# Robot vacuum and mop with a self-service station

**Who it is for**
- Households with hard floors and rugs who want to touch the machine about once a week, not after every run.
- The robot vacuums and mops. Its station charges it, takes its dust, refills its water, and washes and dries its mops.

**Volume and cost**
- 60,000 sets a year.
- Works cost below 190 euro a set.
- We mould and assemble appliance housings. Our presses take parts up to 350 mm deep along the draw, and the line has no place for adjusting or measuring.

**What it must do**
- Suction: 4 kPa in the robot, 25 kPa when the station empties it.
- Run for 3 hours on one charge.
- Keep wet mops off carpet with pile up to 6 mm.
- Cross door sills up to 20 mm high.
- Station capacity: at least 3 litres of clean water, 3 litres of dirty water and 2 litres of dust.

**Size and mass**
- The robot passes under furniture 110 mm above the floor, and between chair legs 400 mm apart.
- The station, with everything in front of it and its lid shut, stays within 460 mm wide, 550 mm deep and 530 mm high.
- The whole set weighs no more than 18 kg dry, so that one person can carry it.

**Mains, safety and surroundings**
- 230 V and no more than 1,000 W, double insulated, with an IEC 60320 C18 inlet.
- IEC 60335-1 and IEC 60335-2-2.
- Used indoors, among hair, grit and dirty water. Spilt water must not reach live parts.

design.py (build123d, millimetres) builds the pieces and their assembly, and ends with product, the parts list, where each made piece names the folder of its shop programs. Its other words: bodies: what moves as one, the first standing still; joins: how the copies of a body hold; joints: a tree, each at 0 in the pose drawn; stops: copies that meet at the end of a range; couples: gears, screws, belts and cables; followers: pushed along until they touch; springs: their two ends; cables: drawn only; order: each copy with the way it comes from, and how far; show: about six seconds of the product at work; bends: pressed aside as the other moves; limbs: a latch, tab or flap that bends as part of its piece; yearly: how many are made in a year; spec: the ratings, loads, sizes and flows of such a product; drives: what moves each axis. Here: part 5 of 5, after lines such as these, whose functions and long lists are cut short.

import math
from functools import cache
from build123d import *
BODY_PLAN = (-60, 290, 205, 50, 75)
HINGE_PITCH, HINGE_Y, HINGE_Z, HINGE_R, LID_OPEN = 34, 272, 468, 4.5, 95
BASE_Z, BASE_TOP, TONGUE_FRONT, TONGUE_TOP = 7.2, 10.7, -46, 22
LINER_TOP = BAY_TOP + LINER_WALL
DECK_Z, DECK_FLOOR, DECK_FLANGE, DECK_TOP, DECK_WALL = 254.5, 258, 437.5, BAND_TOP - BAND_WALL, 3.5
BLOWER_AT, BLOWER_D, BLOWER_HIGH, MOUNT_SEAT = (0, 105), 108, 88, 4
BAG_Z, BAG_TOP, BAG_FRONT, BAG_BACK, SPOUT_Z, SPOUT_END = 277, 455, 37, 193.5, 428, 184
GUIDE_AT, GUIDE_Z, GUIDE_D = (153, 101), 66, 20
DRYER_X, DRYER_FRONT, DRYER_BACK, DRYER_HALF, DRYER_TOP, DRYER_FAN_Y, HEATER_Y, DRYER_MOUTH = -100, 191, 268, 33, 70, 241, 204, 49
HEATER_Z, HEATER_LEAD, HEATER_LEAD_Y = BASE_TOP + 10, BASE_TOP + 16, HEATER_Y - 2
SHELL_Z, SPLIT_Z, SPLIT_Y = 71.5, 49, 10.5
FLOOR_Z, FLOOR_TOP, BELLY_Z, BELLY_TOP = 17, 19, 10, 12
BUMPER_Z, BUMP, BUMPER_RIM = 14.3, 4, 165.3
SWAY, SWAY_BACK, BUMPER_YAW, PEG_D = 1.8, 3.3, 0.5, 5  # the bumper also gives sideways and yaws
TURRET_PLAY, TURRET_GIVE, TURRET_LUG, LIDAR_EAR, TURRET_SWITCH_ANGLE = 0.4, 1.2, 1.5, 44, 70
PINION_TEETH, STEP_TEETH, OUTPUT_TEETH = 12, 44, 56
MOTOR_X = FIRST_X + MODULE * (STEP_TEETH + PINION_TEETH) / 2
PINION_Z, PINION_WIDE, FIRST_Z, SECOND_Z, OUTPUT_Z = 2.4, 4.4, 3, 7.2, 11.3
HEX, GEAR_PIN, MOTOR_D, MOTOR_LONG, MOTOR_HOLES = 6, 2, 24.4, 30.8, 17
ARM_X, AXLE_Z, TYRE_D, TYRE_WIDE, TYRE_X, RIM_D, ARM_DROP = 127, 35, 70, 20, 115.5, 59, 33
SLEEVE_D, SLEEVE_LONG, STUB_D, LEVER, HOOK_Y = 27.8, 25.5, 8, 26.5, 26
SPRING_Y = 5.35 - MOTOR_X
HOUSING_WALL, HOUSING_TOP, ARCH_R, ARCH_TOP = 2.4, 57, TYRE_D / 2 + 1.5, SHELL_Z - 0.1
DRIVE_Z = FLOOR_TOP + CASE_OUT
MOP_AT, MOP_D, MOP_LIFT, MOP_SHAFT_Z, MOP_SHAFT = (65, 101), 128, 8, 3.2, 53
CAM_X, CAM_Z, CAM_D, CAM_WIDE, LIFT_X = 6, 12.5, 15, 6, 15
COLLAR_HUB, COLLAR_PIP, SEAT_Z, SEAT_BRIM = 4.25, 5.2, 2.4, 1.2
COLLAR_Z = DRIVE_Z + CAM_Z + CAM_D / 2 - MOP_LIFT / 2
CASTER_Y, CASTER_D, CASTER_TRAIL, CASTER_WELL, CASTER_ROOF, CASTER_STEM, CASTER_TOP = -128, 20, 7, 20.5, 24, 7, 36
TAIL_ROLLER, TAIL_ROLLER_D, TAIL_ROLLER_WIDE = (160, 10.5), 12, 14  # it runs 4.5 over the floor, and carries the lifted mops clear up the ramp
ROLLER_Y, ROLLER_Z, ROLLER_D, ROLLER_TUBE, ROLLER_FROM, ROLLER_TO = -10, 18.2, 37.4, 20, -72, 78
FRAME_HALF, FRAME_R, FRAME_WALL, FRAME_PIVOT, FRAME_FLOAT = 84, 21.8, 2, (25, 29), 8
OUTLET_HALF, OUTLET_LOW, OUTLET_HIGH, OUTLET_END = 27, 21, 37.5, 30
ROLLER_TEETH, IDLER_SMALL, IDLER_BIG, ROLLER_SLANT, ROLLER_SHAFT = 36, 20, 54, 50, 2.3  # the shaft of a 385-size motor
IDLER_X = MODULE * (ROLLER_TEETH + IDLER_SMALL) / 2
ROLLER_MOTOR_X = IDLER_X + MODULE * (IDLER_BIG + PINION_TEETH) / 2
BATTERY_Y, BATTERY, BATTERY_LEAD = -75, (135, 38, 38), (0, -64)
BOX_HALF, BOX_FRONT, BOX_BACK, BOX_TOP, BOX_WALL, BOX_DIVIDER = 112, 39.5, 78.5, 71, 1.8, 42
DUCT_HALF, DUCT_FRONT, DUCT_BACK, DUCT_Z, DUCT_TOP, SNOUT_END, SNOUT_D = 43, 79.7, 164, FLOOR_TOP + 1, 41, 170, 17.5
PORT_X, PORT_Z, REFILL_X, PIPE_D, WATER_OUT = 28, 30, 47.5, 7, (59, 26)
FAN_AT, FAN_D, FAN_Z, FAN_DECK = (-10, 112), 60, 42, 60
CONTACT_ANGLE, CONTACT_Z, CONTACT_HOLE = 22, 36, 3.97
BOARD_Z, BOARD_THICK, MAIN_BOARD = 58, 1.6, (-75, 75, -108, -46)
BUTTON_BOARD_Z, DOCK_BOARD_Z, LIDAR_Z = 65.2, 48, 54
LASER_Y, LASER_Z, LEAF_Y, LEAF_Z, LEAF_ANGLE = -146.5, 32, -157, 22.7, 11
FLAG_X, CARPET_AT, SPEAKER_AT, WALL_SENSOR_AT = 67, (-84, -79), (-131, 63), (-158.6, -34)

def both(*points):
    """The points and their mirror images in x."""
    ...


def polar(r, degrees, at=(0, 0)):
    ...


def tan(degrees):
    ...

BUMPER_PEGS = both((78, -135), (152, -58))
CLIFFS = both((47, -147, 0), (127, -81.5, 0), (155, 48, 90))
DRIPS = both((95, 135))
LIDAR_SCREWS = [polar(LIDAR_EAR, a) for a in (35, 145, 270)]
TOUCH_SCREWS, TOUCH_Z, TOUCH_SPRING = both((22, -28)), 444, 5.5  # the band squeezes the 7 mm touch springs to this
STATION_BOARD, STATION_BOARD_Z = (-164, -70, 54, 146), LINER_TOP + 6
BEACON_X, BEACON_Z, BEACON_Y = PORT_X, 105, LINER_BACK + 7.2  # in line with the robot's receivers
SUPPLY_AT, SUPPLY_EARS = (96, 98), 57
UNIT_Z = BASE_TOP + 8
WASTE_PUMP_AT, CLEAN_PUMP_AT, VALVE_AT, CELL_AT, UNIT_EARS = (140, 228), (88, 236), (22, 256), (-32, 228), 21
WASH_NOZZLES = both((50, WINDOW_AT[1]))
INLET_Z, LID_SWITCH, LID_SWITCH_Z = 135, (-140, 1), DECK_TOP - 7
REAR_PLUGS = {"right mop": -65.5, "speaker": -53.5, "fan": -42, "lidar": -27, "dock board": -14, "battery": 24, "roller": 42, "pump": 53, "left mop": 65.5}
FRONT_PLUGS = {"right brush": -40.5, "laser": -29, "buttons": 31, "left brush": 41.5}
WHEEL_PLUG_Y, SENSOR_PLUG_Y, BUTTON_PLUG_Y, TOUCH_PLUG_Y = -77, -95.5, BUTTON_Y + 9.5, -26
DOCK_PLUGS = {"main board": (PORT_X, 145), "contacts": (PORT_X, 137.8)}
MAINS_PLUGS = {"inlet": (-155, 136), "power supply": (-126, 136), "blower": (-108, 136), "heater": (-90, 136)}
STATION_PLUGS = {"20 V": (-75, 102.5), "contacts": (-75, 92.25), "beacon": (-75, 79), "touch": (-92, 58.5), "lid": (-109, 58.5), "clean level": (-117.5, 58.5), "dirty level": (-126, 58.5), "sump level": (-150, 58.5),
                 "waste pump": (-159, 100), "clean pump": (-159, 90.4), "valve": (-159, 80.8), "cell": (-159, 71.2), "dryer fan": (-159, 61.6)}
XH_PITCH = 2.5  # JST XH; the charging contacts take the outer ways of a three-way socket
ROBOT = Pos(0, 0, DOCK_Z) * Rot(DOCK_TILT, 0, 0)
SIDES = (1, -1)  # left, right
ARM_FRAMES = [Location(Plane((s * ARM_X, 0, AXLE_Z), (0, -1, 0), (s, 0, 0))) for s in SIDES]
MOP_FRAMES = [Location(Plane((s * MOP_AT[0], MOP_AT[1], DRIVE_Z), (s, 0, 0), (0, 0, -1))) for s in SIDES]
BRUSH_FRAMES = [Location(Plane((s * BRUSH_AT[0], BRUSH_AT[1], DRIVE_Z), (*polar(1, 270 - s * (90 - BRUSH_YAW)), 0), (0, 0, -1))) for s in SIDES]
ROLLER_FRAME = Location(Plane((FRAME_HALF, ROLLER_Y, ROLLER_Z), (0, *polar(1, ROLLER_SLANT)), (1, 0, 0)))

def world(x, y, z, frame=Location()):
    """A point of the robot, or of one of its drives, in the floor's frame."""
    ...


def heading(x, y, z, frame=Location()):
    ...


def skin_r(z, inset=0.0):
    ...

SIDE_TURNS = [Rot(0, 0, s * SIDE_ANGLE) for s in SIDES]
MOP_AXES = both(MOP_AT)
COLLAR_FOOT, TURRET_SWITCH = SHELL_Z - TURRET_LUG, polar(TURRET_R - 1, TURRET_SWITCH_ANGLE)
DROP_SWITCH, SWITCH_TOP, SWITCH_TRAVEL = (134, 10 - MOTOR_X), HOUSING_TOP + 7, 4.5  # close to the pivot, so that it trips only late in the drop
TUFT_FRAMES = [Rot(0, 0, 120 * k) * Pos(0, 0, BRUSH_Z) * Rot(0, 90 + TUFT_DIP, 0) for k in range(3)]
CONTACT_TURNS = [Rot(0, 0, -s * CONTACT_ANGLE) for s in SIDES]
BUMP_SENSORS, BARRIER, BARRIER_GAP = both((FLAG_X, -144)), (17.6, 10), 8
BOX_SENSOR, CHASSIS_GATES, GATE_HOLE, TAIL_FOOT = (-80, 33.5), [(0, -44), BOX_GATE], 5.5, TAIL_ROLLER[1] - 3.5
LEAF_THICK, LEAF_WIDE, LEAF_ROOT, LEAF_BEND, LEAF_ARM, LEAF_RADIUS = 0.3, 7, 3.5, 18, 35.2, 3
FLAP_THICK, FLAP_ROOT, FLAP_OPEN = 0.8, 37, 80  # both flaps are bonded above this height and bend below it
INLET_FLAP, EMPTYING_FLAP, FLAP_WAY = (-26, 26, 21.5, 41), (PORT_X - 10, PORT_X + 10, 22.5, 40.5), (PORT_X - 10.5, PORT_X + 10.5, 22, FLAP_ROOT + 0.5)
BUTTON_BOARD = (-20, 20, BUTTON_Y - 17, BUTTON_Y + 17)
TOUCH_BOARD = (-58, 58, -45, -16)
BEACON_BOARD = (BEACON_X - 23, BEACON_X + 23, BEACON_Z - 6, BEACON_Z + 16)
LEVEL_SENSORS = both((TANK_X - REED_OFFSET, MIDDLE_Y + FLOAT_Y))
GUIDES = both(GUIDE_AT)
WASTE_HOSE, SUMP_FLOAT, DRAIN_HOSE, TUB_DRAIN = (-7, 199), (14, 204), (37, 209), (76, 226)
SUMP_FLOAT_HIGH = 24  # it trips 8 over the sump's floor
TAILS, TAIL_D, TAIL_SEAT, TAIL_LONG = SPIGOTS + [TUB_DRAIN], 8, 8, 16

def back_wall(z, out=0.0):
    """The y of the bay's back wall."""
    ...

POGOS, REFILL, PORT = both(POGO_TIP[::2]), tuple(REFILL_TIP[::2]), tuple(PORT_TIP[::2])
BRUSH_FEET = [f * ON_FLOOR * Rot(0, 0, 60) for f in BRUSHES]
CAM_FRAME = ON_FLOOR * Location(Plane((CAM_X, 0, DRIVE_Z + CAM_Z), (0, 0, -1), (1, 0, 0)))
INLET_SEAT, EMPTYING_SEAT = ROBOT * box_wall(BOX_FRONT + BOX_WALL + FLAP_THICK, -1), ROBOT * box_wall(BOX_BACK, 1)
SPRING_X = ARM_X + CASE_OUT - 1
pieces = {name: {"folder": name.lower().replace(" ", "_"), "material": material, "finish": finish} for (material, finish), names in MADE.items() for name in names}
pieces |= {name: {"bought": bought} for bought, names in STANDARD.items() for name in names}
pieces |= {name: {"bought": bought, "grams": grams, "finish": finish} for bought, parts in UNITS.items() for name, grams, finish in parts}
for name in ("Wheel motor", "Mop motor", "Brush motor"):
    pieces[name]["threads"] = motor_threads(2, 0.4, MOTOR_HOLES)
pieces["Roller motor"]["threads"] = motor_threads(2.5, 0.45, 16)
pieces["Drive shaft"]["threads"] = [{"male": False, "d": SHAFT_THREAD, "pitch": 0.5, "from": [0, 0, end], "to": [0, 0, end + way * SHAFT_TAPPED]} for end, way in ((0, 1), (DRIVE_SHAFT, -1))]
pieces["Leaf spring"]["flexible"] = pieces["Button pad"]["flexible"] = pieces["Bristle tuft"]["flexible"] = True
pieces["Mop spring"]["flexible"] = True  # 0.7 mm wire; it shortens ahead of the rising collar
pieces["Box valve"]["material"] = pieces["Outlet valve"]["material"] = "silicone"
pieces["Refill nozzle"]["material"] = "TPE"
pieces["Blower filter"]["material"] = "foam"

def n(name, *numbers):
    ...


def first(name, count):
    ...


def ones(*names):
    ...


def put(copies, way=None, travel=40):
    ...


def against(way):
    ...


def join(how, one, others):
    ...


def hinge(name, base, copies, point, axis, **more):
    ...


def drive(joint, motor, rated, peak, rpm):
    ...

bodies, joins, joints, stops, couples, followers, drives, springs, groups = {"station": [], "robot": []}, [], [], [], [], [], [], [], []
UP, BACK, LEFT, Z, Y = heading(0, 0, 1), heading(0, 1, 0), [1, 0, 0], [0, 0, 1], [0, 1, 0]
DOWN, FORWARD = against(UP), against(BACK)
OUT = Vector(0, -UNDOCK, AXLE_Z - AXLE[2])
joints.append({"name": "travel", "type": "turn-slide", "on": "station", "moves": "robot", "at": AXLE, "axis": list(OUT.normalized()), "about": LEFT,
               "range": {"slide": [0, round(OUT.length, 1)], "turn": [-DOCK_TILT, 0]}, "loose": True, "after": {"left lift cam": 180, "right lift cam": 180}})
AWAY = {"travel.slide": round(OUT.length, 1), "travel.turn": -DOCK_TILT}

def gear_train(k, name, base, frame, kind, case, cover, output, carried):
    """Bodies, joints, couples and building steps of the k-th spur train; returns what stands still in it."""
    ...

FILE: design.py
for k, (side, s) in enumerate(zip(("left", "right"), SIDES), 1):
    arm, cover, housing = f"Wheel arm-{k}", f"{side.title()} arm cover-1", f"{side.title()} wheel housing-1"
    hub, tyre, axle, outward = f"Wheel hub-{k}", f"Tyre-{k}", f"Drive shaft-{k}", [s, 0, 0]
    washer_copy, end_screw, hub_screw = f"Shaft washer-{k}", f"Shaft screw-{k}", f"Shaft screw-{k + 4}"
    hinge(f"{side} arm", "robot", [], world(s * ARM_X, -MOTOR_X, AXLE_Z), against(LEFT), range=[0, ARM_DROP], after=AWAY, lifted=True, holds_by="load")
    still, steps, motor = gear_train(k, f"{side} wheel", f"{side} arm", ARM_FRAMES[k - 1], "Wheel", arm, cover, f"Output gear-{k}", [hub, tyre, axle, washer_copy, end_screw, hub_screw])
    screws = n("Case screw", 3 * k - 2, 3 * k - 1, 3 * k)
    bodies[f"{side} arm"] += still + screws
    stops += [{"joint": f"{side} arm", "at": 0, "between": [arm, housing]}, {"joint": f"{side} arm", "at": ARM_DROP, "between": [arm, "Chassis-1"]}]
    springs.append({"copy": f"Arm spring-{k}", "from": [f"{side} arm", world(s * SPRING_X, SPRING_Y, AXLE_Z + LEVER)], "to": ["robot", world(s * SPRING_X, HOOK_Y, AXLE_Z + LEVER)]})
    join("press", axle, [f"Output gear-{k}", hub])
    join("press", hub, [tyre])  # the tyre is stretched on
    join("snap", f"Drop switch-{k}", [housing])
    bodies[f"{side} drop switch"] = [f"Drop plunger-{k}"]
    joints.append({"name": f"{side} drop switch", "type": "slide", "on": "robot", "moves": f"{side} drop switch", "at": world(*both(DROP_SWITCH)[k - 1], HOUSING_TOP), "axis": DOWN, "range": [0, SWITCH_TRAVEL]})
    followers.append({"joint": f"{side} drop switch", "between": [f"Drop plunger-{k}", arm], "toward": 1})
    drive(f"{side} wheel", motor, 0.3, 0.6, 80)  # the bridge limits the current to 0.58 A, which the teeth bear
    groups.append({"group": f"{side} wheel module", "steps": steps + [put(screws, outward), put([axle], against(outward)), put([washer_copy], outward), put([end_screw], outward),
                                                                      put([hub], against(outward)), put([hub_screw], against(outward)), put([tyre], against(outward))]})

    frame, case, gear, mop = MOP_FRAMES[k - 1], f"Mop case-{k}", f"Mop gear-{k}", f"{side} mop"
    still, steps, motor = gear_train(k + 2, mop, "robot", frame, "Mop", case, f"Mop cover-{k}", gear, [])
    spindle, collar, carrier, cloth, magnet_copy, cam, lifter, lifter_shaft = (f"{name}-{k}" for name in ("Mop shaft", "Lift collar", "Mop disc", "Mop pad", "Hub magnet", "Lift cam", "Lift motor", "Lift output"))
    clamp, screws = f"Lift clamp-{k}", n("Clamp screw", 2 * k - 1, 2 * k)
    bodies["robot"] += still + [lifter, clamp] + screws
    bodies[f"{mop} lift"] = [spindle, collar, f"Collar pin-{k}", carrier, cloth, magnet_copy]
    joints.append({"name": f"{mop} lift", "type": "slide", "on": mop, "moves": f"{mop} lift", "at": world(0, 0, OUTPUT_Z, frame), "axis": UP, "range": [0, MOP_LIFT]})
    hinge(f"{side} lift cam", "robot", [cam, lifter_shaft], world(0, 0, 8, frame * CAM_FRAME), outward, range=[0, 180])
    followers.append({"joint": f"{mop} lift", "between": [collar, cam], "toward": -1})
    stops += [{"joint": f"{side} lift cam", "at": end, "between": [cam, case]} for end in (0, 180)]
    hinge(f"{mop} seat", f"{mop} lift", [f"Spring seat-{k}"], world(*MOP_AXES[k - 1], COLLAR_Z + SEAT_Z + 1), heading(0, 0, 1, frame))
    springs.append({"copy": f"Mop spring-{k}", "from": [f"{mop} seat", world(*MOP_AXES[k - 1], COLLAR_Z + SEAT_Z + SEAT_BRIM)], "to": ["robot", world(*MOP_AXES[k - 1], SHELL_Z)]})
    join("press", collar, [spindle, f"Collar pin-{k}"])
    join("glue", carrier, [magnet_copy])
    join("magnet", magnet_copy, [spindle])
    join("glue", carrier, [cloth])  # hook tape is bonded to the disc, and the pad peels off it
    join("press", case, [lifter])  # between crush ribs, under the screwed clamp
    join("press", cam, [lifter_shaft])
    drive(mop, motor, 0.22, 0.6, 180)
    drive(f"{side} lift cam", [lifter, lifter_shaft], 0.15, 0.17, 50)  # the bridge limits the current to 0.29 A; the cam runs onto its stop, which the current shows
    groups += [{"group": f"{side} lifter", "steps": [put([lifter, lifter_shaft]), put([cam], against(outward), 15)]},
               {"group": f"{mop} module", "steps": steps + [put([f"@{side} lifter"], UP), put([clamp], UP), put(screws, UP), put([spindle], UP, 70), put([collar], UP), put([f"Collar pin-{k}"], BACK, 15)]},
               {"group": f"{mop} disc", "steps": [put([carrier]), put([magnet_copy], UP, 15), put([cloth], DOWN, 15)]}]

    brush, hub, axle, tufts = f"{side} brush", f"Brush hub-{k}", f"Drive shaft-{k + 2}", n("Bristle tuft", 3 * k - 2, 3 * k - 1, 3 * k)
    washer_copy, end_screw, magnet_copy = f"Shaft washer-{k + 2}", f"Shaft screw-{k + 2}", f"Hub magnet-{k + 2}"
    still, steps, motor = gear_train(k + 4, brush, "robot", BRUSH_FRAMES[k - 1], "Brush", f"Brush case-{k}", f"Brush cover-{k}", f"Output gear-{k + 2}", [hub, axle, washer_copy, end_screw, magnet_copy] + tufts)
    bodies["robot"] += still
    join("press", axle, [f"Output gear-{k + 2}"])
    join("glue", hub, [magnet_copy])
    join("magnet", magnet_copy, [axle])
    join("glue", hub, tufts)
    drive(brush, motor, 0.08, 0.3, 150)
    groups += [{"group": f"{brush} module", "steps": steps + [put([axle], DOWN), put([washer_copy], UP), put([end_screw], UP)]},
               {"group": f"{brush} head", "steps": [put([hub]), put([magnet_copy], UP, 20)] + [put([t], heading(0, 0, 1, ROBOT.inverse() * BRUSH_FEET[k - 1] * f), 20) for t, f in zip(tufts, TUFT_FRAMES)]}]

    hinge(f"{side} guide roller", "station", [f"Guide roller-{k}"], [*GUIDES[k - 1], GUIDE_Z + 5], Z)
    springs.append({"copy": f"Leaf spring-{k}", "from": ["robot", world(s * LEAF_ROOT, LEAF_Y, LEAF_Z)], "to": ["bumper", world(*(v * w for v, w in zip((s, 1), polar(LEAF_ARM, -LEAF_ANGLE, (LEAF_BEND, LEAF_Y)))), LEAF_Z)]})
    tank, tank_lid, level = f"Tank-{k}", f"Tank lid-{k}", ones("Full float", "Low float")[k - 1]
    join("glue", tank, [f"Tank valve-{k}", level])
    join("press", tank_lid, [f"Tank cap-{k}"])
    join("weld", tank_lid, [tank, f"Tank handle-{k}"])
    join("rests", tank, ["Deck-1"])
    groups += [{"group": f"{side} tank lid", "steps": [put([tank_lid]), put([f"Tank handle-{k}"], Z), put([f"Tank cap-{k}"], Z)]},
               {"group": f"{side} tank", "steps": [put([tank]), put([f"Tank valve-{k}", level], Z, 200), *[put(ones("Standpipe"), Z, 200)] * (k == 1), put([f"@{side} tank lid"], Z)]}]

hinge("roller frame", "robot", ones("Roller frame", "Roller guard", "Squeegee", "Bellows", "Roller case", "Roller cover", "Roller motor", "Idler pin", "Bearing block") + n("Roller screw", 1, 2) + n("Case screw", 7, 8) + ["Bearing outer-9"],
      world(0, *FRAME_PIVOT), against(LEFT), range=[0, FRAME_FLOAT], holds_by="load")
hinge("roller", "roller frame", ones("Roller gear", "Roller tube", "Roller sleeve", "Drive end", "Idle end", "Roller pin") + ["Bearing inner-9"], world(0, 0, 0, ROLLER_FRAME), LEFT)
hinge("roller idler", "roller frame", ones("Roller idler"), world(IDLER_X, 0, 7, ROLLER_FRAME), LEFT)
hinge("roller rotor", "roller frame", ["Roller pinion-1", "Roller rotor-1"], world(ROLLER_MOTOR_X, 0, -5, ROLLER_FRAME), LEFT)
hinge("caster swivel", "robot", ones("Caster fork", "Caster axle", "Caster screw") + ["Washer-3"], world(0, CASTER_Y, CASTER_ROOF + 6), UP)
hinge("caster wheel", "caster swivel", ones("Caster wheel"), world(0, CASTER_Y + CASTER_TRAIL, CASTER_D / 2), LEFT)
hinge("tail roller", "robot", ones("Tail roller"), world(0, *TAIL_ROLLER), LEFT)
hinge("lidar", "robot", ones("Lidar head"), world(0, 0, LIDAR_Z + 12), UP)
hinge("fan", "robot", ones("Impeller"), world(*FAN_AT, FAN_DECK + 2), UP)
hinge("lid", "station", ones("Lid tray", "Lid", "Lid magnet"), [0, HINGE_Y, HINGE_Z], against(LEFT), range=[0, LID_OPEN], holds_by="hand")
bodies["bumper"] = ones("Bumper", "Lower strip", "Front window") + first("Side window", 2)
joints.append({"name": "bumper", "type": "turn-slide", "on": "robot", "moves": "bumper", "at": world(0, (BUMPER_PEGS[0][1] + BUMPER_PEGS[2][1]) / 2, BUMPER_Z), "axis": BACK, "about": UP,
               "range": {"slide": [0, BUMP], "turn": [-BUMPER_YAW, BUMPER_YAW]}, "after": {"bumper.slide": BUMP / 2}})
bodies["turret"], bodies["turret switch"] = ones("Turret collar", "Turret cap", "Turret trim") + first("Turret screw", 4), ones("Lidar plunger")
for name, point in (("turret", (0, 0)), ("turret switch", TURRET_SWITCH)):  # the turret can also tip about each of its lugs
    joints.append({"name": name, "type": "slide", "on": "robot", "moves": name, "at": world(*point, COLLAR_FOOT), "axis": DOWN, "range": [0, TURRET_GIVE]})
followers.append({"joint": "turret switch", "between": ones("Lidar plunger", "Turret collar"), "toward": -1})
springs += [{"copy": f"Turret spring-{k}", "from": ["robot", world(*p, LIDAR_Z + 11)], "to": ["turret", world(*p, COLLAR_FOOT)]} for k, p in enumerate(LIDAR_SCREWS, 1)]
limbs = [{"name": name.lower(), "of": f"{name}-1", "box": [[x0 - 1, z0 - 1, -1], [x1 + 1, FLAP_ROOT, FLAP_THICK + 1]], "at": world((x0 + x1) / 2, FLAP_ROOT, 0, ROBOT.inverse() * seat), "axis": LEFT, "range": [0, FLAP_OPEN]}
         for name, (x0, x1, z0, _), seat in (("Inlet flap", INLET_FLAP, INLET_SEAT), ("Emptying flap", EMPTYING_FLAP, EMPTYING_SEAT))]
couples += [{"follows": "roller idler", "drive": "roller", "ratio": -ROLLER_TEETH / IDLER_SMALL, "between": ones("Roller idler", "Roller gear")},
            {"follows": "roller rotor", "drive": "roller idler", "ratio": -IDLER_BIG / PINION_TEETH, "between": ["Roller pinion-1", "Roller idler-1"]}]
stops += [{"joint": "roller frame", "at": 0, "between": ones("Roller frame", "Bottom cover")}, {"joint": "roller frame", "at": FRAME_FLOAT, "between": ones("Roller frame", "Upper shell")},
          {"joint": "lid", "at": 0, "between": ones("Lid tray", "Band")}, {"joint": "lid", "at": LID_OPEN, "between": ones("Lid tray", "Band")},
          {"joint": "bumper.slide", "at": 0, "between": ones("Lower strip", "Bottom cover")}, {"joint": "bumper.slide", "at": BUMP, "between": ones("Lower strip", "Bottom cover")},
          {"joint": "turret", "at": 0, "between": ones("Turret collar", "Upper shell")}, {"joint": "turret", "at": TURRET_GIVE, "between": ones("Turret collar", "Lidar")}]
springs.append({"copy": "Bellows-1", "from": ["roller frame", world(0, OUTLET_END, OUTLET_HIGH)], "to": ["robot", world(0, BOX_FRONT, OUTLET_HIGH)]})  # a rubber bellows that folds as the frame floats
drive("roller", ones("Roller motor", "Roller rotor"), 0.08, 0.4, 1200)
drive("lidar", ones("Lidar", "Lidar head"), 0.003, 0.01, 300)
drive("fan", ones("Fan", "Impeller"), 0.008, 0.016, 32000)

SENSORS = first("Cliff sensor", 6) + ones("Wall sensor", "Box sensor", "Carpet sensor", "Speaker")
bodies["robot"] += SENSORS + ones(
    "Chassis", "Bottom cover", "Upper shell", "Dock window", "Top cover", "Turret ring", "Tail axle", "Button pad", "Lidar", "Left wheel housing", "Right wheel housing", "Dust box", "Box lid", "Water lid", "Box magnet",
    "Fine filter", "Filter sponge", "Air duct", "Floor gasket", "Duct gasket", "Emptying flap", "Inlet flap", "Box valve", "Outlet valve", "Fan seat", "Fan", "Fan holder", "Silencer", "Refill pipe", "Dosing pump", "Battery", "Battery pad", "Main board", "Button board", "Dock board", "Laser sensor")
for name, count in (("Cover magnet", 4), ("Leaf spring", 2), ("Arm spring", 2), ("Mop spring", 2), ("Drop switch", 2), ("Bump sensor", 2), ("Turret spring", 3), ("Contact", 2), ("Drive screw", 12), ("Housing screw", 6), ("Shell screw", 6),
                    ("Belly screw", 8), ("Fan screw", 2), ("Board screw", 8), ("Lidar screw", 5), ("Laser screw", 2), ("Leaf screw", 4)):
    bodies["robot"] += first(name, count)
bodies["station"] += ones("Base")

join("press", "Chassis-1", first("Contact", 2))  # on their knurls
join("glue", "Chassis-1", SENSORS + first("Bump sensor", 2))  # hot melt, which peels off for a change
join("glue", "Bumper-1", ones("Front window") + first("Side window", 2))
join("weld", "Bumper-1", ones("Lower strip"))
join("glue", "Upper shell-1", ones("Dock window"))
join("glue", "Top cover-1", ones("Turret ring"))
join("glue", "Turret cap-1", ones("Turret trim"))
join("glue", "Top cover-1", first("Cover magnet", 4))
joins += [[f"Cover magnet-{k}", f"Shell screw-{screw}", "magnet"] for k, screw in enumerate((1, 2, 5, 6), 1)]
join("press", "Caster fork-1", ones("Caster axle"))
join("press", "Chassis-1", ones("Tail axle"))
join("weld", "Roller frame-1", ones("Roller case"))
join("snap", "Roller guard-1", ones("Roller frame"))
join("glue", "Roller guard-1", ones("Squeegee"))
join("glue", "Roller frame-1", ones("Bellows"))
join("press", "Roller case-1", ["Idler pin-1", "Bearing outer-9"])
join("press", "Roller cover-1", ones("Idler pin"))
join("press", "Roller gear-1", ["Bearing inner-9"])
join("glue", "Roller pinion-1", ones("Roller rotor"))
join("press", "Roller tube-1", ones("Roller sleeve"))
join("glue", "Roller tube-1", ones("Drive end", "Idle end"))

join("press", "Idle end-1", ones("Roller pin"))
join("press", "Dust box-1", ones("Box valve", "Outlet valve"))
join("snap", "Box lid-1", ones("Dust box"))
join("weld", "Dust box-1", ones("Water lid"))
join("glue", "Dust box-1", ones("Box magnet", "Inlet flap", "Emptying flap"))
join("rests", "Dust box-1", ones("Chassis"))
join("glue", "Air duct-1", ones("Floor gasket", "Duct gasket", "Silencer", "Fan seat", "Refill pipe"))
join("glue", "Battery-1", ones("Battery pad"))
join("glue", "Base-1", first("Foot", 4))  # self-adhesive
join("glue", "Base-1", ones("Sump float"))
join("glue", "Tank valve-1", ones("Standpipe"))
join("rests", "Ramp-1", ones("Base"))
join("rests", "Wash tray-1", ones("Base"))
join("rests", "Strainer-1", ones("Wash tray"))
join("glue", "Bay liner-1", first("Spring contact", 2) + first("Wash nozzle", 2) + ones("Refill nozzle", "Dust duct"))
join("press", "Dust duct-1", ones("Port cuff"))
join("press", "Blower-1", first("Blower mount", 2))
join("glue", "Deck-1", first("Reed switch", 3) + first("Hose tail", 3) + ones("Chamber gasket"))
join("snap", "Mains inlet-1", ones("Rear shell"))
join("glue", "Bag chamber-1", ones("Bag spout"))
join("press", "Bag spout-1", ones("Dust bag"))  # bag and filter are pushed in by hand, and pull out for a change
join("press", "Bag chamber-1", ones("Blower filter"))
join("press", "Band-1", first("Hinge pin", 2))
join("weld", "Lid tray-1", ones("Lid"))
join("glue", "Lid tray-1", ones("Lid magnet"))
join("glue", "Bag cover-1", ones("Cover gasket"))
join("rests", "Cover gasket-1", ones("Bag chamber"))

RIGHT = against(LEFT)
groups += [
    {"group": "caster", "steps": [put(ones("Caster fork")), put(ones("Caster wheel"), DOWN), put(ones("Caster axle"), LEFT)]},
    {"group": "duct", "steps": [put(ones("Air duct")), put(ones("Floor gasket"), DOWN), put(ones("Duct gasket"), FORWARD), put(ones("Silencer"), UP), put(ones("Dock board"), UP), put(n("Board screw", 5, 6), UP)]},
    {"group": "shell", "steps": [put(ones("Upper shell")), put(ones("Turret collar"), DOWN), put(ones("Turret cap"), UP), put(ones("Turret trim"), UP), put(first("Turret screw", 4), DOWN),
                                 put(first("Turret spring", 3), DOWN), put(ones("Lidar", "Lidar head", "Lidar plunger"), DOWN, 50),
                                 put(ones("Button pad"), DOWN), put(ones("Button board"), DOWN), put(first("Lidar screw", 5), DOWN), put(ones("Dock window"), BACK)]},
    {"group": "roller module", "steps": [put(ones("Roller case")), put(ones("Roller motor", "Roller rotor"), RIGHT), put(["Roller pinion-1"], LEFT), put(n("Roller screw", 1, 2), LEFT), put(["Bearing outer-9", "Bearing inner-9"], LEFT),
                                         put(ones("Idler pin"), LEFT), put(ones("Roller gear"), LEFT), put(ones("Roller idler"), LEFT), put(ones("Roller cover"), LEFT), put(n("Case screw", 7, 8), LEFT),
                                         put(ones("Roller frame"), RIGHT, 60), put(ones("Bellows"), BACK)]},
    {"group": "roller brush", "steps": [put(ones("Roller tube")), put(ones("Roller sleeve"), LEFT, 160), put(ones("Drive end"), LEFT), put(ones("Idle end"), RIGHT),
                                        put(ones("Roller pin"), RIGHT), put(ones("Bearing block"), RIGHT)]},
    {"group": "fender", "steps": [put(ones("Bumper")), put(ones("Front window"), FORWARD), *[put([f"Side window-{k}"], heading(0, -1, 0, t)) for k, t in enumerate(SIDE_TURNS, 1)], put(ones("Lower strip"), DOWN)]},
    {"group": "box", "steps": [put(ones("Dust box")), put(ones("Box valve", "Emptying flap"), BACK), put(ones("Outlet valve"), LEFT), put(ones("Inlet flap"), UP, 60),
                               put(ones("Box magnet", "Fine filter"), UP, 60), put(ones("Filter sponge"), UP, 60), put(ones("Water lid"), UP), put(ones("Box lid"), UP)]},
    {"group": "guard", "steps": [put(ones("Roller guard")), put(ones("Squeegee"), DOWN)]},
    {"group": "pack", "steps": [put(ones("Battery")), put(ones("Battery pad"), UP)]},
    {"group": "cover", "steps": [put(ones("Top cover")), put(first("Cover magnet", 4), DOWN), put(ones("Turret ring"), UP)]},
    {"group": "liner", "steps": [put(ones("Bay liner")), put(first("Spring contact", 2) + first("Wash nozzle", 2) + ones("Refill nozzle"), against(Y)), put(ones("Beacon board"), Y), put(first("Beacon screw", 2), Y),
                                 put(ones("Dust duct"), Y), put(ones("Port cuff"), against(Y))]},
    {"group": "tub", "steps": [put(ones("Deck")), put(first("Reed switch", 2) + first("Hose tail", 3), against(Z)), put(["Reed switch-3", "Touch board-1"], Z), put(first("Touch screw", 2), Z)]},
    {"group": "station lid", "steps": [put(ones("Lid tray")), put(ones("Lid magnet"), Z), put(ones("Lid"), Z)]},
    {"group": "chamber cover", "steps": [put(ones("Bag cover")), put(ones("Cover gasket"), against(Z))]},
]
groups.append({"group": "cleaner", "steps": [
    put(ones("Chassis")), put(SENSORS + first("Bump sensor", 2), UP, 60), *[put([f"Contact-{k}"], heading(0, 1, 0, t)) for k, t in enumerate(CONTACT_TURNS, 1)],
    put(first("Leaf spring", 2), FORWARD), put(first("Leaf screw", 4), FORWARD), put(["@caster"], DOWN), put(["Washer-3"], UP), put(ones("Caster screw"), UP), put(ones("Tail roller"), DOWN), put(ones("Tail axle"), LEFT),
    *[put([f"@{side} {kind} module"], UP, 80) for kind in ("brush", "mop", "wheel") for side in ("left", "right")], put(first("Drive screw", 12), DOWN),
    put(ones("Left wheel housing", "Right wheel housing"), UP, 60), put(first("Housing screw", 6), UP, 60), *[put([f"Drop switch-{k}", f"Drop plunger-{k}"], UP) for k in (1, 2)], put(first("Arm spring", 2), UP),
    put(["@duct"], UP, 60), put(ones("Refill pipe"), BACK, 110), put(ones("Fan seat"), UP), put(ones("Fan", "Impeller"), UP), put(ones("Fan holder"), UP), put(first("Fan screw", 2), UP),
    put(ones("Dosing pump", "Laser sensor", "Main board"), UP, 60), put(n("Board screw", 1, 2, 3, 4, 7, 8) + first("Laser screw", 2), UP, 60), put(["@roller module"], DOWN, 80),
    put(first("Spring seat", 2), UP), put(first("Mop spring", 2), UP), put(["@shell"], UP, 60), put(first("Shell screw", 6), UP), put(["@fender"], FORWARD, 200), put(["@pack"], DOWN, 60), put(ones("Bottom cover"), DOWN), put(first("Belly screw", 8), DOWN),
    {"put": ["@roller brush"], "path": [[-5, 0, 0], [50 * v for v in DOWN]]}, put(["@guard"], DOWN),
    *[put([f"@{side} {kind}"], DOWN, 20) for kind in ("brush head", "mop disc") for side in ("left", "right")], put(["@box"], UP, 70), put(["@cover"], UP)]})
order = groups + [
    put(ones("Base")), put(first("Foot", 4), against(Z)), put(ones("Heater", "Sump float", "Waste pump", "Clean pump", "Diverter valve", "Electrolysis cell") + first("Guide roller", 2), Z, 80), put(first("Unit screw", 8) + n("Washer", 1, 2), Z, 80),
    put(first("Guide screw", 2), Z), put(ones("Dryer hood"), Z, 80), put(first("Hood screw", 2), Z, 80), put(ones("Dryer fan"), Z), put(first("Dryer screw", 2), Z),
    put(["@liner"], Z, 120), put(first("Liner screw", 2), Z, 170), put(["Blower mount-1", "Power supply-1", "Station board-1"], Z), put(first("Supply screw", 6), Z),
    put(ones("Blower housing"), Z, 120), put(ones("Blower", "Muffler"), Z, 120), put(["Blower mount-2"], Z), put(["@tub"], Z, 120),
    put(ones("Front shell"), against(Y), 200), put(ones("Rear shell"), Y, 200), put(ones("Mains inlet"), Y), put(first("Foot screw", 8), against(Z)), put(first("Top screw", 8), Z),
    put(ones("Band"), Z), put(first("Band screw", 8), Z), put(ones("Chamber gasket"), Z, 220), put(ones("Bag chamber"), Z, 220), put(first("Chamber screw", 2), Z, 220), put(ones("Blower filter", "Bag spout"), Z, 220),
    {"put": ones("Dust bag"), "path": [[0, SPOUT_END - BAG_BACK - 0.5, 0], [0, 0, 220]]}, put(["@chamber cover"], Z, 220),
    put(["@left tank"], Z, 220), put(["@right tank"], Z, 220), put(["@station lid"], Z), put(["Hinge pin-1"], LEFT, 95), put(["Hinge pin-2"], RIGHT, 95),
    put(ones("Wash tray"), against(Y), 260), {"put": ones("Strainer"), "path": [[0, 0, 30], [0, -260, 0]]}, {"put": ones("Ramp"), "path": [[0, 0, 10], [0, -120, 0]]},
    {"put": ["@cleaner"], "path": [[2 * v for v in FORWARD], [7 * v for v in UP], [400 * v for v in FORWARD]]}]

# Rails of the robot
#   14.4 V, 11.3 A with every drive at its peak: the battery, on two JST VH contacts a pole and a 12 A fuse.
#     The drives hang on it behind a SUD50P04 MOSFET that the controller opens when a key is pressed or a wheel drops.
#     wheel motors 2 x 0.58 A: DRV8871 bridges; lift motors 2 x 0.29 A: DRV8871 bridges, with a shunt that shows the cam on its stop
#     roller 3.5 A (JST VH) and mops 2 x 1.3 A: CSD17307 switches; side brushes 2 x 0.5 A: AO3400A switches; all with shunts that show a jam
#     dosing pump 0.1 A: AO3400A; fan 2.4 A: its own driver, PWM and tacho
#   5 V, 1 A: TPS5430, fed from battery or contacts and off until the start key or the contacts wake it, for the lidar and the speaker's amplifier.
#   3.3 V, 0.5 A: AMS1117, for controllers, radio and keys, and for the encoders, drop switches, turret switch (in the lidar's lead) and sensors on STM32 inputs.
#   Charge, 20 V 1 A: contacts, dock board, CN3704 charger, battery.
# Rails of the station
#   230 V, 4.2 A: inlet and T6.3A fuse; blower 4 A and heater 0.3 A on 10 A relays, of which the controller closes only one at a time.
#   20 V, 2.5 A: power supply; pumps, valve, cell and dryer fan on AO3400A switches.
#     The contacts idle on a trickle that shows a docked robot; a P-channel switch then feeds them through a resettable fuse.
#   5 V and 3.3 V: beacon, touch keys, reed switches, sump float, controller and radio.
POWER, SIGNAL, MAINS, HOSE = "red plastic", "yellow plastic", "white plastic", "clear"


def rear_plug(name, aside=0):
    deep, higher = {"battery": (7, 2), "roller": (7, 2), "fan": (4, 0)}.get(name, (1, 0))
    return (REAR_PLUGS[name] + aside, MAIN_BOARD[3] - deep, PLUG_Z + higher)


def front_plug(name):
    return (FRONT_PLUGS[name], MAIN_BOARD[2], PLUG_Z)


def side_plug(side, y):
    return (side * MAIN_BOARD[1], y, PLUG_Z)


def dock_plug(name, aside=0):
    return (DOCK_PLUGS[name][0] + aside, DOCK_PLUGS[name][1], DOCK_BOARD_Z + BOARD_THICK + 6)


def station_plug(name, aside=0):
    x, y = (MAINS_PLUGS | STATION_PLUGS)[name]
    return (x, y + aside, STATION_BOARD_Z + BOARD_THICK + (10.9 if name in MAINS_PLUGS else 6.5))


def end_cap(frame, toward):
    """Where the leads leave the end cap of an upright motor."""
    return (*polar(MOTOR_D / 2 - 0.4, toward, tuple((frame * Pos(MOTOR_X, 0, 0)).position)), DRIVE_Z + MOTOR_LONG - 1)


def cliff(k):
    return (*CLIFFS[k][:2], FLOOR_TOP + 6)


def behind_wall(point, reach):
    return (point[0], back_wall(point[1]) + reach, point[1])


def tail(k):
    return (*TAILS[k], DECK_Z - TAIL_SEAT - TAIL_LONG)


def on_unit(place, high, dx=0, dy=0):
    return (place[0] + dx, place[1] + dy, UNIT_Z + high)


PLUG_Z = BOARD_Z + BOARD_THICK + 2.3


def cable(body, d, finish, corners, last=None, aside=0):
    """A lead through corners, each rounded to a little over three diameters; its end may lie on another body."""
    frame = ROBOT if body == "robot" else Location()
    points = [(frame * Pos(*corner)).position for corner in corners]
    ways = [(b - a).normalized() for a, b in zip(points, points[1:])]
    across = ways[0].cross(ways[1]).normalized() * aside
    through = [(points[0] + across, ways[0])]
    for corner, before, after in zip(points[1:], ways, ways[1:]):
        angle = before.get_angle(after)
        reach = (3.3 * d + abs(aside)) * tan(angle / 2)
        through.append((corner - before * reach + across, before))
        across -= (before + after) * (across.dot(after) / (1 + before.dot(after)))
        through.append((corner + after * reach + across, after))
    through.append((points[-1] + across, ways[-1]))
    through = [stop for k, stop in enumerate(through) if k in (0, len(through) - 1) or min((stop[0] - other[0]).length for other in (through[k - 1], through[-1])) > 0.6]
    rows = [[body, [round(v, 3) for v in point], [round(v, 4) for v in way]] for point, way in through]
    rows[-1][0] = last or body
    return {"d": d, "finish": finish, "through": rows}


def twin(body, d, finish, corners, last=None):
    """A lead and its black return, side by side."""
    return [cable(body, d, colour, corners, last, side * d / 2) for side, colour in zip(SIDES, (finish, "black plastic"))]


# The leads to the rear run between the wheel arches and their fences. Those of the lidar and the buttons have loops, so that they are plugged in with the shell raised.
# The battery's lead goes on the board before the shell does; its loop pulls down through the well, and is plugged into the pack outside it.
cables = [
    *twin("robot", 1.8, POWER, [(BATTERY_LEAD[0] - 9, BATTERY_LEAD[1] + 3, BELLY_TOP + BATTERY[1]), (-4, -61, 58), (-4, -41, 52), (-22, -42, 33), (24, -40, 32), (24, -35, 63.9), rear_plug("battery")]),  # battery
    *twin("robot", 0.8, SIGNAL, [rear_plug("lidar"), (-27, -38, 61.9), (-45, -38, 48), (-88, -38, 46), (-88, -27, 46), (-44, -27, 50), (-25, -30, 58), (*polar(31, 230), LIDAR_Z + 4)]),  # lidar
    *twin("robot", 0.8, SIGNAL, [front_plug("buttons"), (31, -124, 61.9), (29, -124, 45), (4, -122, 50), (6, -113, 50), (35, -114, 48), (36, -114, 69), (27, -108.5, 68.9), (BUTTON_BOARD[1], BUTTON_PLUG_Y, BUTTON_BOARD_Z + BOARD_THICK + 2.1)]),  # buttons
    *twin("robot", 0.8, SIGNAL, [front_plug("laser"), (-29, -116, 61.9), (-8, -128, 46), (-8, LASER_Y + 5.5, LASER_Z + 14)]),  # laser sensor
    *twin("robot", 1.3, POWER, [rear_plug("roller"), (42, -22, 63.9), (34, 2, 50), (35, 13.5, 46.2), (FRAME_HALF - 38, *polar(ROLLER_MOTOR_X, ROLLER_SLANT, (ROLLER_Y, ROLLER_Z)))], "roller frame"),  # roller motor
    *twin("robot", 1.2, POWER, [side_plug(1, WHEEL_PLUG_Y), (91, -77, 61.9), (92, -56, 56), (79, -50, 46), (80, -54, 35), (ARM_X - MOTOR_LONG - 5, -MOTOR_X, AXLE_Z)], "left arm"),  # left wheel
    *twin("robot", 0.8, POWER, [front_plug("left brush"), (41.5, -113, 61.9), (37, -121, 66), end_cap(BRUSH_FRAMES[0], 200)]),  # left side brush
    *twin("robot", 0.7, SIGNAL, [side_plug(1, WHEEL_PLUG_Y - 5), (110, -82, 61.9), (128, -62, 69), (134, -44, 69), (DROP_SWITCH[0], DROP_SWITCH[1], SWITCH_TOP)]),  # left drop switch
    *twin("robot", 0.7, SIGNAL, [side_plug(1, SENSOR_PLUG_Y - 4.5), (78, -100, 61.9), (76, -135, 52), (47, -140, 30), (47, -147, 30), cliff(0)]),  # left front cliff sensor
    *twin("robot", 0.7, SIGNAL, [side_plug(1, SENSOR_PLUG_Y - 3), (84, -98.5, 61.9), (82, -136, 52), (72, -141.5, 38), (FLAG_X, BUMP_SENSORS[0][1] + 2.5, FLOOR_TOP + 8)]),  # left bump sensor
    *twin("robot", 0.7, SIGNAL, [side_plug(1, SENSOR_PLUG_Y - 1.5), (110, -97, 61.9), (127, -81.5, 45), cliff(2)]),  # left side cliff sensor
    *twin("robot", 0.7, SIGNAL, [side_plug(1, SENSOR_PLUG_Y), (110, -95.5, 61.9), (132, -31, 66), (136, 38, 62), (155, 48, 55), cliff(4)]),  # left rear cliff sensor
    *twin("robot", 1.1, POWER, [rear_plug("left mop", 2), (67.5, -30, 61.9), (97, 27, 68), (122, 27, 68), (122, 70, 68), end_cap(MOP_FRAMES[0], 270)]),  # left mop motor
    *twin("robot", 0.9, POWER, [rear_plug("left mop", -2), (63.5, -26, 61.9), (90, 31, 67), (118, 31, 65), (118, 80, 65), (100, 88, 67), (101, 101, 66), (MOP_AT[0] + LIFT_X + 22.5, MOP_AT[1], DRIVE_Z + CAM_Z + 5)]),  # left mop lift
    *twin("robot", 1.2, POWER, [side_plug(-1, WHEEL_PLUG_Y), (-91, -77, 61.9), (-92, -56, 56), (-79, -50, 46), (-80, -54, 35), (-(ARM_X - MOTOR_LONG - 5), -MOTOR_X, AXLE_Z)], "right arm"),  # right wheel
    *twin("robot", 0.8, POWER, [front_plug("right brush"), (-40.5, -112.5, 61.9), (-36, -121, 67), end_cap(BRUSH_FRAMES[1], -20)]),  # right side brush
    *twin("robot", 0.7, SIGNAL, [side_plug(-1, WHEEL_PLUG_Y - 5), (-110, -82, 61.9), (-128, -62, 69), (-134, -44, 69), (-DROP_SWITCH[0], DROP_SWITCH[1], SWITCH_TOP)]),  # right drop switch
    *twin("robot", 0.7, SIGNAL, [side_plug(-1, SENSOR_PLUG_Y - 4.5), (-87, -100, 61.9), (-76, -135, 52), (-52, -140, 31), (-47, -147, 30), cliff(1)]),  # right front cliff sensor
    *twin("robot", 0.7, SIGNAL, [side_plug(-1, SENSOR_PLUG_Y - 3), (-80, -98.5, 61.9), (-94, -121, 42), (-72, -141.5, 43), (-FLAG_X, BUMP_SENSORS[0][1] + 2.5, FLOOR_TOP + 8)]),  # right bump sensor
    *twin("robot", 0.7, SIGNAL, [side_plug(-1, SENSOR_PLUG_Y - 1.5), (-110, -97, 61.9), (-127, -81.5, 45), cliff(3)]),  # right side cliff sensor
    *twin("robot", 0.7, SIGNAL, [side_plug(-1, SENSOR_PLUG_Y), (-110, -95.5, 61.9), (-131, -33, 65), (-136, 38, 62), (-155, 48, 47), cliff(5)]),  # right rear cliff sensor
    *twin("robot", 1.1, POWER, [rear_plug("right mop", 2), (-63.5, -42, 61.9), (-98, 30, 65), (-122, 29, 65), (-122, 70, 68), end_cap(MOP_FRAMES[1], 270)]),  # right mop motor
    *twin("robot", 0.9, POWER, [rear_plug("right mop", -2), (-67.5, -36, 61.9), (-98, -10, 60), (-98, 23, 69), (-130, 29, 70), (-121, 77, 65), (-100, 88, 67), (-103, 101, 68), (-(MOP_AT[0] + LIFT_X + 22.5), MOP_AT[1], DRIVE_Z + CAM_Z + 5)]),  # right mop lift
    *twin("robot", 0.7, SIGNAL, [side_plug(-1, SENSOR_PLUG_Y + 1.5), (-95, -94, 61.9), (-129, -64, 70), (-158.6, -35, 69), (*WALL_SENSOR_AT, FLOOR_TOP + 33)]),  # wall sensor
    *twin("robot", 0.7, SIGNAL, [side_plug(-1, SENSOR_PLUG_Y + 3), (-84, -92.5, 61.9), (-84, -79, 40), (*CARPET_AT, BELLY_TOP + 13)]),  # carpet sensor
    *twin("robot", 0.7, SIGNAL, [side_plug(-1, SENSOR_PLUG_Y + 4.5), (-97, -91, 61.9), (-95, -32, 52), (-80, 33.5, 52), (*BOX_SENSOR, FLOOR_TOP + 10)]),  # dust box sensor
    *twin("robot", 0.8, POWER, [rear_plug("pump"), (53, -28, 61.9), (72, 20, 66), (90, 34, 62), (123, 34, 61), (123, 58, 61), (123, 58, FLOOR_TOP + 22)]),  # dosing pump
    *twin("robot", 0.7, SIGNAL, [rear_plug("speaker"), (-53.5, -24, 61.9), (-86, 33, 60), (-131, 33, 60), (-131, 63, 51), (*SPEAKER_AT, FLOOR_TOP + 9)]),  # speaker
    *twin("robot", 1.3, POWER, [rear_plug("fan"), (-42, -24, 61.9), (-58, -16, 64), (-80, 33, 64), (-120, 33, 63), (-117, 83, 62), (-61, 87, 67), (-38, 112, 65), (FAN_AT[0] - 17, FAN_AT[1], FAN_DECK + 5)]),  # fan
    *twin("robot", 1.2, POWER, [rear_plug("dock board"), (-14, -36, 61.9), (-40, -32, 69), (-59, -16, 69), (-76, 31, 69), (-130, 32, 67), (-131, 84, 56), (-73, 85, 60), (12, 88, 69), (28, 145, 69), dock_plug("main board")]),  # dock board
    cable("robot", 1.2, POWER, [dock_plug("contacts", 1), (29, 137.8, 62), (58, 137, 60), (58, 143.6, 36), (*polar(skin_r(CONTACT_Z - 4) - 6, 90 - CONTACT_ANGLE), CONTACT_Z)]),  # left charging contact
    cable("robot", 1.2, POWER, [dock_plug("contacts", -1), (27, 137.8, 63), (-57, 140, 65), (-57, 139, 36), (*polar(skin_r(CONTACT_Z - 4) - 6, 90 + CONTACT_ANGLE), CONTACT_Z)]),  # right charging contact
    cable("robot", 3, HOSE, [(127, 66, FLOOR_TOP + 22), (127, 66, 56), (116, 86, 58), (90, 85, 62), (90, 116, 62), (95, 135, 50), (*DRIPS[0], FLOOR_TOP + 6)]),  # water to the left mop
    cable("robot", 3, HOSE, [(119, 66, FLOOR_TOP + 22), (119, 66, 50), (114, 82, 60), (94, 86, 40), (66, 83, 58), (11, 92, 67), (16, 125, 65), (-41, 150, 68), (-95, 135, 45), (*DRIPS[1], FLOOR_TOP + 6)]),  # water to the right mop
    cable("station", 5, MAINS, [(0, BODY_PLAN[1] - 20, INLET_Z), (0, 248, 135), (-155, 215, 140), (-155, 215, 205), (-155, 136, 205), station_plug("inlet")]),  # mains inlet
    cable("station", 4, MAINS, [station_plug("power supply"), (-126, 136, 200), (-110, 240, 200), (-110, 240, 150), (110, 240, 150), (110, 240, 183), (SUPPLY_AT[0] + 14, SUPPLY_AT[1] + 50, STATION_BOARD_Z + 17.5)]),  # mains to the power supply
    cable("station", 4, MAINS, [station_plug("blower"), (-108, 136, 205), (-88, 120, 213), (*polar(40, 158, BLOWER_AT), LINER_TOP + 53.5)]),  # blower
    cable("station", 4, MAINS, [station_plug("heater"), (-90, 136, 195), (-100, 200, 195), (-140, 202, 110), (-156, 202, 26.7), (DRYER_X - 28, HEATER_LEAD_Y, HEATER_LEAD)]),  # heater
    *twin("station", 1.6, POWER, [(SUPPLY_AT[0], SUPPLY_AT[1] - 50, STATION_BOARD_Z + 20), (96, 22, 185.5), (-75, 22, 195), (*STATION_PLUGS["20 V"], 195), station_plug("20 V")]),  # 20 V
    cable("station", 1.6, POWER, [station_plug("contacts", XH_PITCH), (-75, 94.8, 179), (-67, 122, 191), (-70, 203, 225), (-82, 227, 98), (23, 228, 115), (63, 222, 101), (66.6, 221, 79.7), behind_wall(POGOS[0], 10)]),  # left charging contact
    cable("station", 1.6, POWER, [station_plug("contacts", -XH_PITCH), (-75, 89.8, 182), (-93, 175, 217), (-66.6, 220, 79.7), behind_wall(POGOS[1], 10)]),  # right charging contact
    *twin("station", 0.9, SIGNAL, [station_plug("beacon"), (-75, 79, 181), (-68, 111, 182), (-70, 208, 183), (-70, 207, 147), (0, 194, 140), (28, 192.1, 138), (BEACON_X, BEACON_Y - 2.1, BEACON_BOARD[3])]),  # beacon board
    *twin("station", 1.2, SIGNAL, [station_plug("touch"), (-92, 58.5, 205), (-72, -12, 230), (-72, -12, 447.7), (-68, -26, 447.7), (TOUCH_BOARD[0], TOUCH_PLUG_Y, TOUCH_Z + BOARD_THICK + 2.1)]),  # touch board

    *twin("station", 0.9, SIGNAL, [station_plug("lid"), (-109, 58.5, 205), (-80, -12, 230), (-80, -12, 452), (-112, -9, 456), (-118, 1, 457.3), (LID_SWITCH[0] + 12, LID_SWITCH[1], LID_SWITCH_Z + 4.5)]),  # lid switch
    *twin("station", 0.9, SIGNAL, [station_plug("clean level"), (-117.5, 58.5, 200), (*LEVEL_SENSORS[1], 230), (*LEVEL_SENSORS[1], DECK_Z - 6)]),  # clean level
    *twin("station", 0.9, SIGNAL, [station_plug("dirty level"), (-126, 58.5, 214), (-94, 19, 216), (95, 32, 203), (*LEVEL_SENSORS[0], 234), (*LEVEL_SENSORS[0], DECK_Z - 6)]),  # dirty level
    *twin("station", 0.9, SIGNAL, [station_plug("sump level"), (-150, 58.5, 206), (-143, 200, 202), (-60, 221, 105), (6, 204, 55), (*SUMP_FLOAT, BASE_Z + SUMP_FLOAT_HIGH)]),  # sump float
    cable("station", 7, HOSE, [tail(1), (-113.5, 215, 212), (-130, 262, 180), (-100, 268, 113), (88, 260, 100), on_unit(CLEAN_PUMP_AT, 30, 0, 24)]),  # clean water, from the tank
    cable("station", 6, HOSE, [on_unit(CLEAN_PUMP_AT, 30, 0, 6), (88, 242, 90), (-32, 244, 80), on_unit(CELL_AT, 22, 0, 16)]),  # clean water, to the cell
    cable("station", 6, HOSE, [on_unit(CELL_AT, 22, 0, -12), (-32, 216, 61), (-26, 245, 77), (-11, 256, 44.7), on_unit(VALVE_AT, 26, -14)]),  # clean water, to the valve
    cable("station", 5, HOSE, [on_unit(VALVE_AT, 30, 14, -5), (56, 251, 48.7), (50, 219, 52), behind_wall(WASH_NOZZLES[0], 14)]),  # wash water, left
    cable("station", 5, HOSE, [on_unit(VALVE_AT, 33, -7, -12), (15, 226, 51.7), (-50, 226, 52), behind_wall(WASH_NOZZLES[1], 14)]),  # wash water, right
    cable("station", 5, HOSE, [on_unit(VALVE_AT, 38, 7), (29, 256, 92), (47.5, 232, 93), behind_wall(REFILL, 14)]),  # refill water
    cable("station", 7, HOSE, [(*WASTE_HOSE, BASE_Z + 2), (-7, 199, 62), (-4, 232, 106), (70, 228, 106), (140, 232, 90), on_unit(WASTE_PUMP_AT, 34, 0, 4)]),  # waste water, from the sump
    cable("station", 7, HOSE, [on_unit(WASTE_PUMP_AT, 34, 0, 22), (140, 250, 150), (113.5, 215, 205), tail(0)]),  # waste water, to the tank
    cable("station", 7, HOSE, [tail(2), (76, 226, 149), (79, 214, 79), (37, 209, 45), (*DRAIN_HOSE, BASE_Z + 2)]),  # spilt water, from the tub to the sump
    *twin("station", 1.3, POWER, [station_plug("waste pump"), (-159, 100, 183), (-168, 130, 183), (-168, 204, 183), (-168, 204, 126), (-60, 234, 126), (70, 234, 126), (140, 204, 120), on_unit(WASTE_PUMP_AT, 33.5, 0, -24)]),  # waste pump
    *twin("station", 1.3, POWER, [station_plug("clean pump"), (-159, 90.4, 187), (-171, 130, 187), (-171, 207, 187), (-171, 207, 122), (-60, 236, 122), (60, 236, 122), (88, 197, 100), (88, 197, 34.7), on_unit(CLEAN_PUMP_AT, 16, 0, -31)]),  # clean pump
    *twin("station", 1.3, POWER, [station_plug("valve"), (-159, 80.8, 203), (-183, 118, 197), (-177, 193, 177), (-192, 215, 140), (-59, 238, 112), (15, 262, 98), on_unit(VALVE_AT, 38, -7, 6)]),  # valve
    *twin("station", 1.3, POWER, [station_plug("cell"), (-159, 71.2, 182), (-184, 105, 171), (-172, 198, 157), (-110, 216, 136), (-40, 228, 48), on_unit(CELL_AT, 22, -8)]),  # cell
    *twin("station", 1.3, POWER, [station_plug("dryer fan"), (-159, 61.6, 199), (-186, 130, 192), (-180, 212, 199), (-180, 211, 105), (-150, 241, 68), (DRYER_X - 25, DRYER_FAN_Y, DRYER_TOP + 8)]),  # dryer fan
]


def working(seconds, turns):
    """Where the brushes, mops, roller, fan and lidar stand after so many shares of the work."""
    move = {"left brush": 360 * turns, "right brush": -360 * turns, "left mop": 400 * turns, "right mop": -400 * turns, "roller": 720 * turns, "lidar": 540 * turns, "fan": 1080 * turns}
    move |= {f"{mop} seat": -move[mop] for mop in ("left mop", "right mop")}  # the springs hold their seats still
    return {"move": move, "seconds": seconds, "steady": True}


ROLLED = round(math.degrees(OUT.length / (TYRE_D / 2)))
show = [{"move": {"lid": LID_OPEN, "left lift cam": 180, "right lift cam": 180, "lidar": 360}, "seconds": 1.2},
        {"move": {**AWAY, "left wheel": ROLLED, "right wheel": -ROLLED, "caster wheel": ROLLED * TYRE_D / CASTER_D, "lid": 0, "lidar": 1080}, "seconds": 2},
        {"move": {"left lift cam": 0, "right lift cam": 0}, "seconds": 0.5}, working(2.5, 3)]

product = {
    "name": "Robot vacuum and mop with washing station", "yearly": 60000, "pieces": pieces, "bodies": bodies, "joins": joins, "joints": joints, "stops": stops, "couples": couples, "followers": followers,
    "drives": drives, "limbs": limbs, "springs": springs, "bends": [[f"Leaf spring-{k}", "Bumper-1"] for k in (1, 2)], "cables": cables, "order": order, "show": show,
    "spec": {"size": [410, 490, 480], "grams": 16000, "volts": 230, "watts": 1000, "run_hours": 3, "hot": {"Heater-1": 70},  # the heater's frame; its element is hotter
             # both pressures are suction
             "flows": [{"of": "air", "bar": 0.04, "in": world(0, OUTLET_END - 10, 29), "out": world(0, BOX_FRONT + 8, 29), "open": {"inlet flap": FLAP_OPEN}, "bore": 12},
                       {"of": "air", "bar": 0.25, "in": world(PORT_X, DUCT_FRONT + 12, PORT_Z), "out": [PORT_X, SPOUT_END - 8, SPOUT_Z], "bore": 12}]},
}
